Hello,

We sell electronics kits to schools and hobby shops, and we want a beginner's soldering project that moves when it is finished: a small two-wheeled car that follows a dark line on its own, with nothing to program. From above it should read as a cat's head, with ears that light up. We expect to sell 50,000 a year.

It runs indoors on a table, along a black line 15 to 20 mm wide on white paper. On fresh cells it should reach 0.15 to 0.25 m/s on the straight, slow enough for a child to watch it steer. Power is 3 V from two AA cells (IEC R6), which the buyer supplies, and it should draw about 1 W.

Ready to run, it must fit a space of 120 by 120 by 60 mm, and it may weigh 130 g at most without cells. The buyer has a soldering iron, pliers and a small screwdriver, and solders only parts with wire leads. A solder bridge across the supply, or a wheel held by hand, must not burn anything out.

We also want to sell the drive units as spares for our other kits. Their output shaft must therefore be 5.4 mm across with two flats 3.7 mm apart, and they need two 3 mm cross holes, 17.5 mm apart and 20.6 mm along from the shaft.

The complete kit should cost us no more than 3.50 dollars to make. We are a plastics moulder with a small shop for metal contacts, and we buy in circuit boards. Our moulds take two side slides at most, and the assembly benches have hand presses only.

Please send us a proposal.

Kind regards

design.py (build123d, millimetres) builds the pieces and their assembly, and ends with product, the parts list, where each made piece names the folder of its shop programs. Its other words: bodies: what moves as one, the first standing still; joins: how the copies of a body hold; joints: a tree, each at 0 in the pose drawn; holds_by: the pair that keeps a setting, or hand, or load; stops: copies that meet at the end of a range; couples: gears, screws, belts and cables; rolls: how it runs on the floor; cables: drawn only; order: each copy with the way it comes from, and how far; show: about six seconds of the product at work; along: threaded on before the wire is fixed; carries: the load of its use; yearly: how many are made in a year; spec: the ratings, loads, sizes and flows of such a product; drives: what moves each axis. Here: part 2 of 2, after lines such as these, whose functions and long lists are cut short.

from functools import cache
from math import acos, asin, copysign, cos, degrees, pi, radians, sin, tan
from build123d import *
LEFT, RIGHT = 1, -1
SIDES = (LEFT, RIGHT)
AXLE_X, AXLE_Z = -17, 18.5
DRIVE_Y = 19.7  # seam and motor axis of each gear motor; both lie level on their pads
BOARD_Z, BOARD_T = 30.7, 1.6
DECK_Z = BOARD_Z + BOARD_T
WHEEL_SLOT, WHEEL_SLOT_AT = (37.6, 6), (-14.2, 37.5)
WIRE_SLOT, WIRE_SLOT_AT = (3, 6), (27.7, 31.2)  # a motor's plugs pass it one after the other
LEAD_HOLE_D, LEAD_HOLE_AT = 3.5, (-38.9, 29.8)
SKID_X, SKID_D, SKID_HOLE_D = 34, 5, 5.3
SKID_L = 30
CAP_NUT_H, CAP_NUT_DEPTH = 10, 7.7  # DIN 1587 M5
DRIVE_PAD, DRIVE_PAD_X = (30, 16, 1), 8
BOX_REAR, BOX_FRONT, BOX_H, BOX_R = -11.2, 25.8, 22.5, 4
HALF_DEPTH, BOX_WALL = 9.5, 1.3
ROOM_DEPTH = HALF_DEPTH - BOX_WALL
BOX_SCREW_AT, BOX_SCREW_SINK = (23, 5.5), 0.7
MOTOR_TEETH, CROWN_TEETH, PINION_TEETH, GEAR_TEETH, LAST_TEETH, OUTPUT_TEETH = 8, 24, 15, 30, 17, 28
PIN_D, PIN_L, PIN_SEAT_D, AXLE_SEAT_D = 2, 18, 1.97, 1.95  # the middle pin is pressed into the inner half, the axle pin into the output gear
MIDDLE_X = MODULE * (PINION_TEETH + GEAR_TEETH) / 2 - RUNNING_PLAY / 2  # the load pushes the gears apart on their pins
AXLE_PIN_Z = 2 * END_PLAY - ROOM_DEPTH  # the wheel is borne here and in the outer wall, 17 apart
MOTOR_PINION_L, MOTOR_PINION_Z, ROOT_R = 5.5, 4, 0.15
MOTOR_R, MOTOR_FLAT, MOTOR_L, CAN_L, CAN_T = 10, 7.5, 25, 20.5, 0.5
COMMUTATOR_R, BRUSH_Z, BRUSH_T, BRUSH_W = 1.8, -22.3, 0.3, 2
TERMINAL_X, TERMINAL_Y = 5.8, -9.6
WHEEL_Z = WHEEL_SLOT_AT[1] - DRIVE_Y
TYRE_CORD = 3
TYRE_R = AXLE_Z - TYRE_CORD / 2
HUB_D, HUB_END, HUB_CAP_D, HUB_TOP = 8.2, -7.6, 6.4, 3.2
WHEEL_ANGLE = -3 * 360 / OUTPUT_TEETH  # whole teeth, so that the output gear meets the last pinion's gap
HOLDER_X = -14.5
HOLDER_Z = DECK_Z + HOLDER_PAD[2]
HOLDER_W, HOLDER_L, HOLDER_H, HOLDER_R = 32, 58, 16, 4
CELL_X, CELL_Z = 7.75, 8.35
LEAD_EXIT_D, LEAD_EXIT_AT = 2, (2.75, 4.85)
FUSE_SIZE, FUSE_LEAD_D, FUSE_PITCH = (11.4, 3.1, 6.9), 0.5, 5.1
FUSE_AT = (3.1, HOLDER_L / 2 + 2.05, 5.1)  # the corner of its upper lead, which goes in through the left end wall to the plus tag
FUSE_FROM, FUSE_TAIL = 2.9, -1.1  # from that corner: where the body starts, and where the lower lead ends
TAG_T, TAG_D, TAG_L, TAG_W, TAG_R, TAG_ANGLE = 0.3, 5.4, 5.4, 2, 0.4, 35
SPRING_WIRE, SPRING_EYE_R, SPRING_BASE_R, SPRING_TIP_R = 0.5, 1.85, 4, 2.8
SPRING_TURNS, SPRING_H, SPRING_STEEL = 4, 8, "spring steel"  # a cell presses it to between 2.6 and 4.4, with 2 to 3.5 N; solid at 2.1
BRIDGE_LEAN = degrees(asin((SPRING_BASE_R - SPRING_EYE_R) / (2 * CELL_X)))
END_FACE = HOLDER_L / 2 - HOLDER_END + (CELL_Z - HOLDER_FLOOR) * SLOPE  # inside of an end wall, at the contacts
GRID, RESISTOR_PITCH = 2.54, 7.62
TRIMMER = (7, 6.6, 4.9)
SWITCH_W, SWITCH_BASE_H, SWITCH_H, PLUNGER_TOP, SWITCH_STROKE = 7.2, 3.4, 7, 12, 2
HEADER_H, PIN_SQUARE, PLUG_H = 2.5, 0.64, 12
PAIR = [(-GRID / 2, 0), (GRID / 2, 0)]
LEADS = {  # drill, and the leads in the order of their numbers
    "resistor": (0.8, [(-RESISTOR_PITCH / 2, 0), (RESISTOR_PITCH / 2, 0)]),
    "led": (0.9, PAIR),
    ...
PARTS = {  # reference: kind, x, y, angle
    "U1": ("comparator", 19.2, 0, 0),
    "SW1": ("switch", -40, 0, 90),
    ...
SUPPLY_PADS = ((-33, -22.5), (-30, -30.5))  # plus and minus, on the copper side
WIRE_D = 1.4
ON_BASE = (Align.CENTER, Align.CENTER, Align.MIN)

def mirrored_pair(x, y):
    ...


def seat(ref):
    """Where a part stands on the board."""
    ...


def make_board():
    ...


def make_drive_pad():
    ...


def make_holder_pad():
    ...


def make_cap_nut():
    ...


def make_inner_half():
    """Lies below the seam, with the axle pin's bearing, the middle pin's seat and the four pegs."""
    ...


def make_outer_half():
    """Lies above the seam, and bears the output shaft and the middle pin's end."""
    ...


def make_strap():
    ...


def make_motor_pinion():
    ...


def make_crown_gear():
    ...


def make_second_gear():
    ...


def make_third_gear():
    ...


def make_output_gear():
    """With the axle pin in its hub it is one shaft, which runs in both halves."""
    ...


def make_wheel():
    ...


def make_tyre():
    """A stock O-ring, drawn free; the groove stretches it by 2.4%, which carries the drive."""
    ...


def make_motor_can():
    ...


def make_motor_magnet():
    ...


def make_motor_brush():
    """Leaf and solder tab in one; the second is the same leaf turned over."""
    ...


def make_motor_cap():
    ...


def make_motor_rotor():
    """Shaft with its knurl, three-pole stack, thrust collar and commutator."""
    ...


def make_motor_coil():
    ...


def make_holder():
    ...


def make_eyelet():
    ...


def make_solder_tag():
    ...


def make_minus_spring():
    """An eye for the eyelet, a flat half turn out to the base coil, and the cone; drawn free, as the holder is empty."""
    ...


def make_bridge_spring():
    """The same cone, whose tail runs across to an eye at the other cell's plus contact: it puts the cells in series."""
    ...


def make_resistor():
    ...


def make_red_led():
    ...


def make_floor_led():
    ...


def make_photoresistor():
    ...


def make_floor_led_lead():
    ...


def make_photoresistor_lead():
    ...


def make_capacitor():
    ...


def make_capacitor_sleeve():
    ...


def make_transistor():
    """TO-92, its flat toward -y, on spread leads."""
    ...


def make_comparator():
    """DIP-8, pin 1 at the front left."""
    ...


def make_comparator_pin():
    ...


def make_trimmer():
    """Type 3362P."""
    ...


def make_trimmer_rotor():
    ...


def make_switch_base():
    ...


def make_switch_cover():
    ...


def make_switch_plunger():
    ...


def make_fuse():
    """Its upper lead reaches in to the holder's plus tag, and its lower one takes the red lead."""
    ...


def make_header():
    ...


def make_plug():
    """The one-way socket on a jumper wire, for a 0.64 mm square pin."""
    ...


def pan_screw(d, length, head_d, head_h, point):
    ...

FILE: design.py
def make_skid_screw():
    return pan_screw(SKID_D, SKID_L, 9.5, 3.7, (3.8, 0.6))


def make_gearbox_screw():
    return pan_screw(2, 16, 3.8, 1.66, (0.4, 1.6))


def make_hub_screw():
    return pan_screw(2.2, 8, 4.2, 1.83, (0.4, 1.76))


def make_nut():
    with BuildPart() as nut:
        Cylinder(4.62, 4.7, align=ON_BASE)
        chamfer(nut.edges().filter_by(GeomType.CIRCLE), 0.55)
        with BuildSketch():
            RegularPolygon(4, 6, major_radius=False)
        extrude(amount=4.7, mode=Mode.INTERSECT)
        Hole(SKID_D / 2)
    return nut.part


def make_gear_pin():
    with BuildPart() as pin:
        Cylinder(PIN_D / 2, PIN_L, align=ON_BASE)
        chamfer(pin.edges().filter_by(GeomType.CIRCLE), 0.2)
    return pin.part


# ---------------------------------------------------------------- places

DRIVES = [Location((AXLE_X, side * DRIVE_Y, AXLE_Z), (-90 * side, 0, 0)) for side in SIDES]
MOTORS = [drive * Plane((BOX_FRONT, 0, 0), x_dir=(0, -1, 0), z_dir=(-1, 0, 0)).location for drive in DRIVES]
WHEELS = [drive * Location((0, 0, WHEEL_Z), (0, 0, WHEEL_ANGLE)) for drive in DRIVES]
HOLDER = Pos(HOLDER_X, 0, HOLDER_Z)


def contact(side, x, lift=0.0):
    """On the inside of an end wall, z toward the cell; lift is what lies between."""
    return HOLDER * Plane((x, side * (END_FACE - lift), CELL_Z), x_dir=(side, 0, 0), z_dir=(0, -side, 0)).location


TAGS = [contact(LEFT, -CELL_X) * Rot(0, 0, -TAG_ANGLE), contact(LEFT, CELL_X) * Rot(0, 0, 180 + TAG_ANGLE)]
EYELETS = [contact(LEFT, -CELL_X, TAG_T + SPRING_WIRE), contact(LEFT, CELL_X, TAG_T), contact(RIGHT, -CELL_X, SPRING_WIRE)]
PLUGS = [seat(ref) * Pos(x, y, HEADER_H) * Rot(0, 0, copysign(90, x)) for ref in ("J1", "J2") for x, y in PAIR]

if __name__ == "__main__":
    resistor, red_led, transistor, capacitor = make_resistor(), make_red_led(), make_transistor(), make_capacitor()
    floor_led, photoresistor, header, plug = make_floor_led(), make_photoresistor(), make_header(), make_plug()
    led_lead, photoresistor_lead, sleeve, chip_pin = make_floor_led_lead(), make_photoresistor_lead(), make_capacitor_sleeve(), make_comparator_pin()
    trimmer, trimmer_rotor, tag, rivet = make_trimmer(), make_trimmer_rotor(), make_solder_tag(), make_eyelet()
    inner_half, outer_half, strap, drive_pad = make_inner_half(), make_outer_half(), make_strap(), make_drive_pad()
    pinion, crown, second, third, output = make_motor_pinion(), make_crown_gear(), make_second_gear(), make_third_gear(), make_output_gear()
    can, cap, magnet, brush, rotor, coil = make_motor_can(), make_motor_cap(), make_motor_magnet(), make_motor_brush(), make_motor_rotor(), make_motor_coil()
    wheel, tyre, pin, box_screw, hub_screw = make_wheel(), make_tyre(), make_gear_pin(), make_gearbox_screw(), make_hub_screw()
    assembly = Compound(children=[
        Pos(0, 0, BOARD_Z) * make_board(),  # Board-1
        *[seat(ref) * resistor for ref in ("R1", "R2")],  # Sensor resistor
        *[seat(ref) * resistor for ref in ("R3", "R4")],  # Pullup resistor
        *[seat(ref) * resistor for ref in ("R5", "R6")],  # Base resistor
        *[seat(ref) * resistor for ref in ("R7", "R8", "R9", "R10", "R11")],  # LED resistor
        seat("U1") * make_comparator(),  # Comparator-1
        *[seat("U1") * Location((x, y, 0), (0, 0, 0 if y > 0 else 180)) * chip_pin for x, y in LEADS["comparator"][1]],  # Comparator pin
        *[seat(ref) * transistor for ref in ("Q1", "Q2")],  # Transistor
        *[seat(ref) * capacitor for ref in ("C1", "C2")],  # Capacitor
        *[seat(ref) * sleeve for ref in ("C1", "C2")],  # Capacitor sleeve
        *[seat(ref) * red_led for ref in ("D1", "D2", "D5")],  # Red LED
        *[seat(ref) * floor_led for ref in ("D3", "D4")],  # Floor LED
        *[seat(ref) * Pos(*lead) * led_lead for ref in ("D3", "D4") for lead in PAIR],  # Floor LED lead
        *[seat(ref) * photoresistor for ref in ("R12", "R13")],  # Photoresistor
        *[seat(ref) * Pos(*lead) * photoresistor_lead for ref in ("R12", "R13") for lead in LEADS["photoresistor"][1]],  # Photoresistor lead
        *[seat(ref) * trimmer for ref in ("RV1", "RV2")],  # Trimmer
        *[seat(ref) * Pos(0, 0, TRIMMER[2]) * trimmer_rotor for ref in ("RV1", "RV2")],  # Trimmer rotor
        seat("SW1") * make_switch_base(),  # Switch base-1
        seat("SW1") * make_switch_cover(),  # Switch cover-1
        seat("SW1") * make_switch_plunger(),  # Switch plunger-1
        *[seat(ref) * header for ref in ("J1", "J2")],  # Header
        *[place * plug for place in PLUGS],  # Motor plug
        Pos(SKID_X, 0, DECK_Z) * make_skid_screw(),  # Skid screw-1
        Location((SKID_X, 0, BOARD_Z), (180, 0, 0)) * make_nut(),  # Skid nut-1
        Location((SKID_X, 0, CAP_NUT_H), (180, 0, 0)) * make_cap_nut(),  # Cap nut-1
        Pos(HOLDER_X, 0, DECK_Z) * make_holder_pad(),  # Holder pad-1
        HOLDER * make_holder(),  # Cell holder-1
        HOLDER * Pos(*FUSE_AT) * make_fuse(),  # Fuse-1
        *[place * tag for place in TAGS],  # Solder tag
        contact(LEFT, -CELL_X, TAG_T) * make_minus_spring(),  # Minus spring-1
        contact(RIGHT, CELL_X) * Rot(0, 0, 180 - BRIDGE_LEAN) * make_bridge_spring(),  # Bridge spring-1
        *[place * rivet for place in EYELETS],  # Eyelet
        *[Pos(AXLE_X + DRIVE_PAD_X, side * DRIVE_Y, BOARD_Z - DRIVE_PAD[2]) * drive_pad for side in SIDES],  # Drive pad
        *[drive * inner_half for drive in DRIVES],  # Inner half
        *[drive * outer_half for drive in DRIVES],  # Outer half
        *[drive * Pos(x, 0, z) * pin for drive in DRIVES for x, z in ((0, AXLE_PIN_Z), (MIDDLE_X, -ROOM_DEPTH))],  # Gear pin
        *[drive * Pos(MIDDLE_X, 0) * crown for drive in DRIVES],  # Crown gear
        *[drive * Rot(0, 0, 180) * second for drive in DRIVES],  # Second gear
        *[drive * Pos(MIDDLE_X, 0) * third for drive in DRIVES],  # Third gear
        *[drive * Rot(0, 0, WHEEL_ANGLE) * output for drive in DRIVES],  # Output gear
        *[drive * Pos(x, y, HALF_DEPTH - BOX_SCREW_SINK) * box_screw for drive in DRIVES for x, y in mirrored_pair(*BOX_SCREW_AT)],  # Gearbox screw
        *[motor * can for motor in MOTORS],  # Motor can
        *[motor * cap for motor in MOTORS],  # Motor end cap
        *[motor * Rot(0, 0, angle) * magnet for motor in MOTORS for angle in (0, 180)],  # Motor magnet
        *[motor * Location((0, 0, BRUSH_Z), (0, angle, 0)) * brush for motor in MOTORS for angle in (0, 180)],  # Motor brush
        *[motor * rotor for motor in MOTORS],  # Motor rotor
        *[motor * Rot(0, 0, angle) * coil for motor in MOTORS for angle in (0, 120, 240)],  # Motor coil
        *[motor * Location((0, 0, MOTOR_PINION_Z), (0, 0, 180 / MOTOR_TEETH)) * pinion for motor in MOTORS],  # Motor pinion
        *[drive * strap for drive in DRIVES],  # Motor strap
        *[place * wheel for place in WHEELS],  # Wheel
        *[place * tyre for place in WHEELS],  # Tyre
        *[place * Pos(0, 0, HUB_TOP) * hub_screw for place in WHEELS],  # Hub screw
    ])


def motor_wire(side, outer, colour):
    """From a solder tab on the motor's inner flat, over the can, up through the slot and down into its plug."""
    tab = (AXLE_X + BOX_FRONT - BRUSH_Z, DRIVE_Y + TERMINAL_Y, AXLE_Z + (-1 if outer else 1) * (TERMINAL_X + BRUSH_T / 2) + BRUSH_T)
    slot_x, plug_x, y = WIRE_SLOT_AT[0], PARTS["J1"][1], WIRE_SLOT_AT[1] + (GRID if outer else -GRID) / 2
    plug_top, over = DECK_Z + HEADER_H + PLUG_H, AXLE_Z + MOTOR_R + WIRE_D / 2 + 0.2
    if outer:
        below = [((26.3, 9.4, 22.5), (0, 0, 1)), ((26.3, 17.5, over), (0, 1, 0)), ((26.5, 22.5, over - 0.4), (0, 1, -0.3)), ((26.8, 28, 27.2), (0, 1, 0))]
    else:
        below = [((31.1, 15.5, over), (0, 1, 0)), ((31.1, 20.5, over), (0, 1, -0.1)), ((30, 26, 27.5), (-0.4, 1, 0))]
    above = [((slot_x, y, BOARD_Z + BOARD_T / 2), (-0.2, 0.1, 1)), ((22.4, y, plug_top - 4), (0, 0, 1)), ((plug_x - 4, y, plug_top + 3.6), (1, 0, 0)), ((plug_x, y, plug_top - 0.5), (0, 0, -1))]
    way = [(tab, (0, 0, 1)), *below, *above]
    return {"d": WIRE_D, "finish": f"{colour} plastic", "through": [["frame", [x, side * y, z], [u, side * v, w]] for (x, y, z), (u, v, w) in way]}


def holder_lead(plus):
    """From the fuse (plus), or from its tag out through the left end wall (minus), along the rear wall and down the right rear hole to its pad."""
    x, z = HOLDER_X - LEAD_EXIT_AT[0], HOLDER_Z + LEAD_EXIT_AT[1]
    end, rear = HOLDER_L / 2, HOLDER_X - HOLDER_W / 2 - WIRE_D
    run = DECK_Z + WIRE_D * (0.6 if plus else 1.7)
    hole = (LEAD_HOLE_AT[0] + (0.45 if plus else -0.45), -LEAD_HOLE_AT[1] + (-0.6 if plus else 0.6))
    pad = SUPPLY_PADS[0 if plus else 1]
    across = [pad[0] - hole[0], pad[1] - hole[1], 0]
    if plus:
        start = [((HOLDER_X + FUSE_AT[0] + FUSE_TAIL, FUSE_AT[1], HOLDER_Z + FUSE_AT[2] - FUSE_PITCH), (-1, 0, 0))]
    else:
        start = [((x, END_FACE - TAG_T, z), (0, 1, 0)), ((x, end, z), (0, 1, 0)), ((x - 4.5, end + 4, z - 0.6), (-1, 0, -0.5))]
    way = [*start, ((rear + 4, end + 3, run + 0.3), (-1, -0.3, 0)), ((rear, end - 2, run), (0, -1, 0)), ((rear, -17, run), (0, -1, 0)),
           ((hole[0] + 3.5, hole[1] + 2.6, DECK_Z + 2.8), (-1, -0.8, 0)), ((*hole, BOARD_Z + BOARD_T / 2), (0, 0, -1)),
           (((hole[0] + pad[0]) / 2, (hole[1] + pad[1]) / 2, BOARD_Z - 4.2), across), ((*pad, BOARD_Z - 0.1), (0, 0, 1))]
    return {"d": WIRE_D, "finish": "red plastic" if plus else "black plastic", "through": [["frame", list(at), list(along)] for at, along in way]}


def copies(name, count):
    return [f"{name}-{k + 1}" for k in range(count)]


def own(name, n, each=1):
    """The copies that belong to side n (1 left, 2 right)."""
    return copies(name, n * each)[-each:]


def drive_steps(n, side):
    """One gear motor with its wheel, built up from its inner half."""
    outward, forward = [0, side, 0], [1, 0, 0]
    motor = [copy for name, each in MOTOR_PARTS.items() for copy in own(name, n, each)]
    return [
        {"put": own("Inner half", n)},
        {"put": own("Gear pin", n, 2), "from": outward, "travel": 20},  # the axle pin stands loose in its bearing until the output gear is pressed on
        *[{"put": own(name, n), "from": outward, "travel": 22} for name in ("Crown gear", "Second gear", "Third gear", "Output gear", "Outer half")],
        {"put": own("Gearbox screw", n, 2), "from": outward, "travel": 20},
        {"group": f"motor {n}", "steps": [{"put": motor}, {"put": own("Motor pinion", n), "from": [-1, 0, 0], "travel": 10}]},
        {"put": [f"@motor {n}"], "from": forward, "travel": 25},
        {"put": own("Motor strap", n), "from": forward, "travel": 30},
        {"group": f"wheel {n}", "steps": [{"put": own("Wheel", n)}, {"put": own("Tyre", n), "from": outward, "travel": 10}]},
        {"put": [f"@wheel {n}"], "from": outward, "travel": 15},
        {"put": own("Hub screw", n), "from": outward, "travel": 12},
        {"put": own("Drive pad", n), "from": UP, "travel": 15},
    ]


def plug_way(place):
    """Off its pin, back over the wire slot and down through it: a plug comes up this way on its motor's lead."""
    x, y, _ = place.position
    return [[0, 0, 8], [WIRE_SLOT_AT[0] - x, 0, 0], [0, copysign(WIRE_SLOT_AT[1], y) - y, 0], [0, 0, -28]]


def made(folder, material, finish, **more):
    return {"folder": folder, "material": material, "finish": finish, **more}


def bought(name, material, finish, grams, **more):
    return {"bought": name, "material": material, "finish": finish, "grams": grams, **more}


UP, DOWN = [0, 0, 1], [0, 0, -1]
YELLOW, IVORY, SKY, BLACK = "#f5d800 plastic", "#f1ece0 plastic", "#45aad6 plastic", "#19191b plastic"
MOTOR = "DC motor size 130, 3 V 0.4 W, 4800 rpm, knurled shaft"
SWITCH = "latching push switch 7 x 7, two poles in parallel, each 30 V 0.3 A"
TRIMMER_NAME = "trimmer potentiometer 3362P 10k 0.5 W"
COMPARATOR, CAPACITOR = "LM393 dual comparator, DIP-8", "electrolytic capacitor 100 uF 16 V, 5 x 11"
FLOOR_LED, PHOTORESISTOR = "clear 5 mm LED, red light, 30 mA", "photoresistor GL5516, 5 mm"
MOTOR_PARTS = {"Motor can": 1, "Motor end cap": 1, "Motor magnet": 2, "Motor brush": 2, "Motor rotor": 1, "Motor coil": 3}
RESISTORS = {"Sensor resistor": ("1k", 2), "Pullup resistor": ("3k3", 2), "Base resistor": ("100R", 2), "LED resistor": ("51R", 5)}
SOLDERED = {**{name: count for name, (_, count) in RESISTORS.items()}, "Comparator pin": 8, "Transistor": 2, "Capacitor": 2, "Red LED": 3,
            "Floor LED lead": 4, "Photoresistor lead": 4, "Trimmer": 2, "Switch base": 1, "Header": 2}
NAMED_SIDES = ((1, "left", LEFT), (2, "right", RIGHT))
AXLE_PINS, MIDDLE_PINS = ({n: own("Gear pin", n, 2)[k] for n in (1, 2)} for k in (0, 1))
TRAIN = (("third gear", "Third gear", MIDDLE_X), ("second gear", "Second gear", 0), ("crown gear", "Crown gear", MIDDLE_X))

product = {
    "name": "Cat-face line following car",
    "yearly": 50000,
    "pieces": {
        "Board": made("board", "FR4", "white plastic"),
        "Cell holder": made("cell_holder", "ABS", BLACK),
        "Holder pad": made("holder_pad", "foam", "black foam"),
        "Drive pad": made("drive_pad", "foam", "black foam"),
        "Solder tag": made("solder_tag", "brass C260", "tin"),
        "Eyelet": made("eyelet", "brass C260", "nickel", set=True),
        "Minus spring": made("minus_spring", SPRING_STEEL, "nickel", flexible=True),
        "Bridge spring": made("bridge_spring", SPRING_STEEL, "nickel", flexible=True),
        "Inner half": made("inner_half", "ABS", YELLOW),
        "Outer half": made("outer_half", "ABS", YELLOW),
        "Motor strap": made("motor_strap", "TPU", "clear", flexible=True),
        "Motor pinion": made("motor_pinion", "acetal (POM)", "white plastic"),
        "Crown gear": made("crown_gear", "PA6", IVORY),
        "Second gear": made("second_gear", "acetal (POM)", "white plastic"),
        "Third gear": made("third_gear", "PA6", IVORY),
        "Output gear": made("output_gear", "acetal (POM)", "white plastic"),
        "Wheel": made("wheel", "ABS", YELLOW),
        "Tyre": {"bought": f"ORING {2 * TYRE_R - TYRE_CORD:g}x{TYRE_CORD}"},
        "Gear pin": {"bought": f"ISO2338 {PIN_D}x{PIN_L}"},
        "Gearbox screw": {"bought": "TAPPING 2x16"},
        "Hub screw": {"bought": "TAPPING 2.2x8"},
        "Skid screw": {"bought": f"ISO7045 M{SKID_D}x{SKID_L}", "finish": "nickel"},
        "Skid nut": {"bought": f"ISO4032 M{SKID_D}", "finish": "nickel"},
        "Cap nut": bought("domed cap nut, M5 thread 7.7 deep", "steel", "nickel", 2.2,
                          threads=[{"male": False, "d": SKID_D, "pitch": 0.8, "from": [0, 0, 0], "to": [0, 0, CAP_NUT_DEPTH]}]),
        "Motor can": bought(MOTOR, "steel", "zinc steel", 5.2),
        "Motor end cap": bought(MOTOR, "PA6", "#303032 plastic", 0.8),
        "Motor magnet": bought(MOTOR, "ferrite", "dark grey paint", 2.3),
        "Motor brush": bought(MOTOR, "phosphor bronze", "copper", 0.06),
        "Motor rotor": bought(MOTOR, "steel", "steel", 4.6),
        "Motor coil": bought(MOTOR, "copper", "copper", 0.55),
        **{name: bought(f"metal film resistor {value} 0.25 W", "ceramic", SKY, 0.12) for name, (value, _) in RESISTORS.items()},
        "Comparator": bought(COMPARATOR, "epoxy", BLACK, 0.35),
        "Comparator pin": bought(COMPARATOR, "copper", "tin", 0.014),
        "Transistor": bought("SS8550 PNP transistor TO-92, gain group D, 25 V 1.5 A 1 W", "epoxy", BLACK, 0.2),
        "Capacitor": bought(CAPACITOR, "aluminium", "aluminium", 0.45),
        "Capacitor sleeve": bought(CAPACITOR, "PVC", BLACK, 0.05),
        "Red LED": bought("red 5 mm LED, 2 V, 30 mA", "epoxy", "#e02818 plastic", 0.3),
        "Fuse": bought("resettable fuse with wire leads, 16 V, holds 0.75 A, trips by 1.3 A", "epoxy", "#e8b820 plastic", 0.4),
        "Floor LED": bought(FLOOR_LED, "epoxy", "clear", 0.2),
        "Floor LED lead": bought(FLOOR_LED, "steel", "tin", 0.05),
        "Photoresistor": bought(PHOTORESISTOR, "ceramic", "#c8783c plastic", 0.1),
        "Photoresistor lead": bought(PHOTORESISTOR, "copper", "tin", 0.05),
        "Trimmer": bought(TRIMMER_NAME, "PBT-GF30", "#1660d8 plastic", 0.4),
        "Trimmer rotor": bought(TRIMMER_NAME, "brass", "nickel", 0.1),
        "Switch base": bought(SWITCH, "PA6", BLACK, 0.3),
        "Switch cover": bought(SWITCH, "PA6", "white plastic", 0.15),
        "Switch plunger": bought(SWITCH, "acetal (POM)", "#25a8f0 plastic", 0.15),
        "Header": bought("pin header 1 x 2, pitch 2.54, 3 A", "brass", "#f0dc32 plastic", 0.15),
        "Motor plug": bought("jumper wire socket 2.54, 3 A", "PA6", BLACK, 0.2),
    },
    "bodies": {
        "frame": ["Board-1"],
        **{f"{name} wheel": [AXLE_PINS[n], *(f"{piece}-{n}" for piece in ("Output gear", "Wheel", "Tyre", "Hub screw"))] for n, name, _ in NAMED_SIDES},
        **{f"{name} {gear}": own(piece, n) for n, name, _ in NAMED_SIDES for gear, piece, _ in TRAIN},
        **{f"{name} rotor": [*own("Motor rotor", n), *own("Motor coil", n, 3), *own("Motor pinion", n)] for n, name, _ in NAMED_SIDES},
        **{f"{name} trimmer": own("Trimmer rotor", n) for n, name, _ in NAMED_SIDES},
        "plunger": ["Switch plunger-1"],
    },
    "joins": [
        *[[copy, "Board-1", "solder"] for name, count in SOLDERED.items() for copy in copies(name, count)],
        ["Fuse-1", "Solder tag-2", "solder"],
        # A plug grips its pin by sprung leaves, and pulls off by hand
        *[[plug_copy, f"Header-{n}", "press"] for n in (1, 2) for plug_copy in own("Motor plug", n, 2)],
        # The pads are double-sided tape, which brings its own adhesive
        ["Holder pad-1", "Board-1", "glue"],
        ["Holder pad-1", "Cell holder-1", "glue"],
        *[[copy, "Cell holder-1", "stake"] for copy in copies("Eyelet", 3)],
        *[[f"Drive pad-{n}", other, "glue"] for n in (1, 2) for other in ("Board-1", f"Inner half-{n}", f"Outer half-{n}")],
        # Each pin is also shut in, between the inner half's floor and a blind hole over its other end; the axle pins turn with the wheels
        *[[MIDDLE_PINS[n], f"Inner half-{n}", "press"] for n in (1, 2)],
        *[[AXLE_PINS[n], f"Output gear-{n}", "press"] for n in (1, 2)],
        *[[f"Motor pinion-{n}", f"Motor rotor-{n}", "press"] for n in (1, 2)],
        *[[f"Motor strap-{n}", f"{half} half-{n}", "snap"] for n in (1, 2) for half in ("Inner", "Outer")],
    ],
    "joints": [
        *[{"name": f"{name} wheel", "type": "hinge", "on": "frame", "moves": f"{name} wheel", "at": [AXLE_X, side * WHEEL_SLOT_AT[1], AXLE_Z], "axis": [0, 1, 0]}
          for _, name, side in NAMED_SIDES],
        *[{"name": f"{name} {gear}", "type": "hinge", "on": "frame", "moves": f"{name} {gear}", "at": [AXLE_X + x, side * DRIVE_Y, AXLE_Z], "axis": [0, 1, 0]}
          for _, name, side in NAMED_SIDES for gear, _, x in TRAIN],
        *[{"name": f"{name} rotor", "type": "hinge", "on": "frame", "moves": f"{name} rotor", "at": [AXLE_X + BOX_FRONT, side * DRIVE_Y, AXLE_Z], "axis": [1, 0, 0]}
          for _, name, side in NAMED_SIDES],
        *[{"name": f"{name} trimmer", "type": "hinge", "on": "frame", "moves": f"{name} trimmer", "at": [*PARTS[f"RV{n}"][1:3], DECK_Z + TRIMMER[2]], "axis": UP,
           "range": [-135, 135], "holds_by": [f"Trimmer rotor-{n}", f"Trimmer-{n}"]} for n, name, _ in NAMED_SIDES],
        # The switch latches a little short of its stop, and a second push lets it up
        {"name": "switch", "type": "slide", "on": "frame", "moves": "plunger", "at": [*PARTS["SW1"][1:3], DECK_Z + SWITCH_H], "axis": DOWN,
         "range": [0, SWITCH_STROKE], "holds_by": ["Switch plunger-1", "Switch cover-1"]},
    ],
    "stops": [
        {"joint": "switch", "at": 0, "between": ["Switch plunger-1", "Switch cover-1"]},
        {"joint": "switch", "at": SWITCH_STROKE, "between": ["Switch plunger-1", "Switch base-1"]},
    ],
    "couples": [couple for n, name, side in NAMED_SIDES for couple in (
        {"follows": f"{name} third gear", "drive": f"{name} wheel", "ratio": -OUTPUT_TEETH / LAST_TEETH, "between": [f"Third gear-{n}", f"Output gear-{n}"]},
        {"follows": f"{name} second gear", "drive": f"{name} third gear", "ratio": -GEAR_TEETH / PINION_TEETH, "between": [f"Second gear-{n}", f"Third gear-{n}"]},
        {"follows": f"{name} crown gear", "drive": f"{name} second gear", "ratio": -GEAR_TEETH / PINION_TEETH, "between": [f"Crown gear-{n}", f"Second gear-{n}"]},
        {"follows": f"{name} rotor", "drive": f"{name} crown gear", "ratio": side * CROWN_TEETH / MOTOR_TEETH, "between": [f"Motor pinion-{n}", f"Crown gear-{n}"]},
    )],
    # Such a gear motor stalls near 0.04 N m on 3 V with 48 : 1, so near 0.0165 here; 4800 rpm through 19.8 : 1 is 243 rpm; the skid's drag asks 0.003 N m
    "drives": [{"joint": f"{name} wheel", "by": [f"Motor can-{n}", f"Motor rotor-{n}"], "rated": 0.005, "peak": 0.0165, "speed": 1450} for n, name, _ in NAMED_SIDES],
    "rolls": {"along": [1, 0, 0], "wheels": [[f"{name} wheel", f"Tyre-{n}"] for n, name, _ in NAMED_SIDES]},
    # One rail: 3 V from two AA cells (the user's; the kit comes without), 0.41 to 0.55 A on the track, 0.6 A with both motors on.
    # Plus tag -> resettable fuse F1 (holds 0.75 A, trips by 1.3 A) -> red lead -> pad J3.1 -> switch SW1, which is the stop and cuts everything -> VCC.
    # Black lead -> pad J3.2 -> GND.
    # Left motor: comparator U1 pin 1 -> Q1 (SS8550, 1.5 A, 1 W) -> header J1 -> yellow and orange wires; 0.13 A free, 0.8 A stalled on a full 3 V.
    # Right motor: U1 pin 7 -> Q2 -> header J2 -> green and blue wires.
    # F1 opens on a short. A held wheel takes 0.7 A from fresh cells, which need not trip it; even out of saturation Q1 or Q2 then takes under 0.6 W.
    # The wires are soldered to the fuse, the holder's minus tag, the supply pads and the motors' tabs, and crimped in their plugs.
    "cables": [holder_lead(True), holder_lead(False), motor_wire(LEFT, False, "yellow"), motor_wire(LEFT, True, "orange"),
               motor_wire(RIGHT, False, "green"), motor_wire(RIGHT, True, "blue")],
    "order": [
        {"put": ["Board-1"]},
        *[{"put": copies(name, SOLDERED[name]), "from": UP, "travel": 15} for name in (*RESISTORS, "Transistor")],
        {"put": ["Comparator-1", *copies("Comparator pin", 8)], "from": UP, "travel": 15},
        *[{"put": [f"Trimmer-{n}", f"Trimmer rotor-{n}"], "from": UP, "travel": 15} for n in (1, 2)],
        {"put": ["Switch base-1", "Switch cover-1", "Switch plunger-1"], "from": UP, "travel": 15},
        *[{"put": copies(name, SOLDERED[name]), "from": UP, "travel": 20} for name in ("Red LED", "Header")],
        *[{"put": [f"Capacitor-{n}", f"Capacitor sleeve-{n}"], "from": UP, "travel": 20} for n in (1, 2)],
        {"group": "holder", "steps": [
            {"put": ["Cell holder-1"]},
            {"put": copies("Solder tag", 2), "path": [[0, -3, 0], [0, 0, 20]]},
            {"put": ["Minus spring-1"], "path": [[0, -3, 0], [0, 0, 20]]},
            {"put": ["Bridge spring-1"], "from": UP, "travel": 20},
            {"put": copies("Eyelet", 2), "path": [[0, -15, 0], [0, 0, 20]]},
            {"put": ["Eyelet-3"], "path": [[0, 15, 0], [0, 0, 20]]},
            {"put": ["Holder pad-1"], "from": DOWN, "travel": 10},
        ]},
        {"put": ["@holder"], "from": UP, "travel": 25},
        {"put": ["Fuse-1"], "from": [0, 1, 0], "travel": 15},
        {"put": ["Skid screw-1"], "from": UP, "travel": 45},
        {"put": ["Skid nut-1"], "from": DOWN, "travel": 35},
        {"put": ["Cap nut-1"], "from": DOWN, "travel": 15},  # it clamps nothing: it is the foot, and is locked hard against the screw's tip
        *[{"put": [f"{name}-{n}", *own(f"{name} lead", n, 2)], "from": DOWN, "travel": 35} for name in ("Photoresistor", "Floor LED") for n in (1, 2)],
        *[step for n, name, side in NAMED_SIDES for step in (
            {"group": f"{name} drive", "steps": drive_steps(n, side)}, {"put": [f"@{name} drive"], "from": DOWN, "travel": 40})],
        *[{"put": [copy], "path": plug_way(place)} for copy, place in zip(copies("Motor plug", 4), PLUGS)],
    ],
    "show": [
        {"move": {"switch": SWITCH_STROKE}, "seconds": 0.4},
        {"light": True, "seconds": 0.3},
        {"move": {"left trimmer": 60, "right trimmer": -60}, "seconds": 0.8},
        {"move": {"roll": 400}, "seconds": 2.1, "steady": True},
        {"move": {"switch": 0}, "seconds": 0.4},
    ],
    "carries": [{"on": ["Cell holder-1"], "newtons": 0.5}],  # two AA cells
    # The mass is an estimate: 155 to 165 g running, less 46 g of cells
    "spec": {"size": [108, 108, None], "grams": 112, "volts": 3, "watts": 1.4},
}
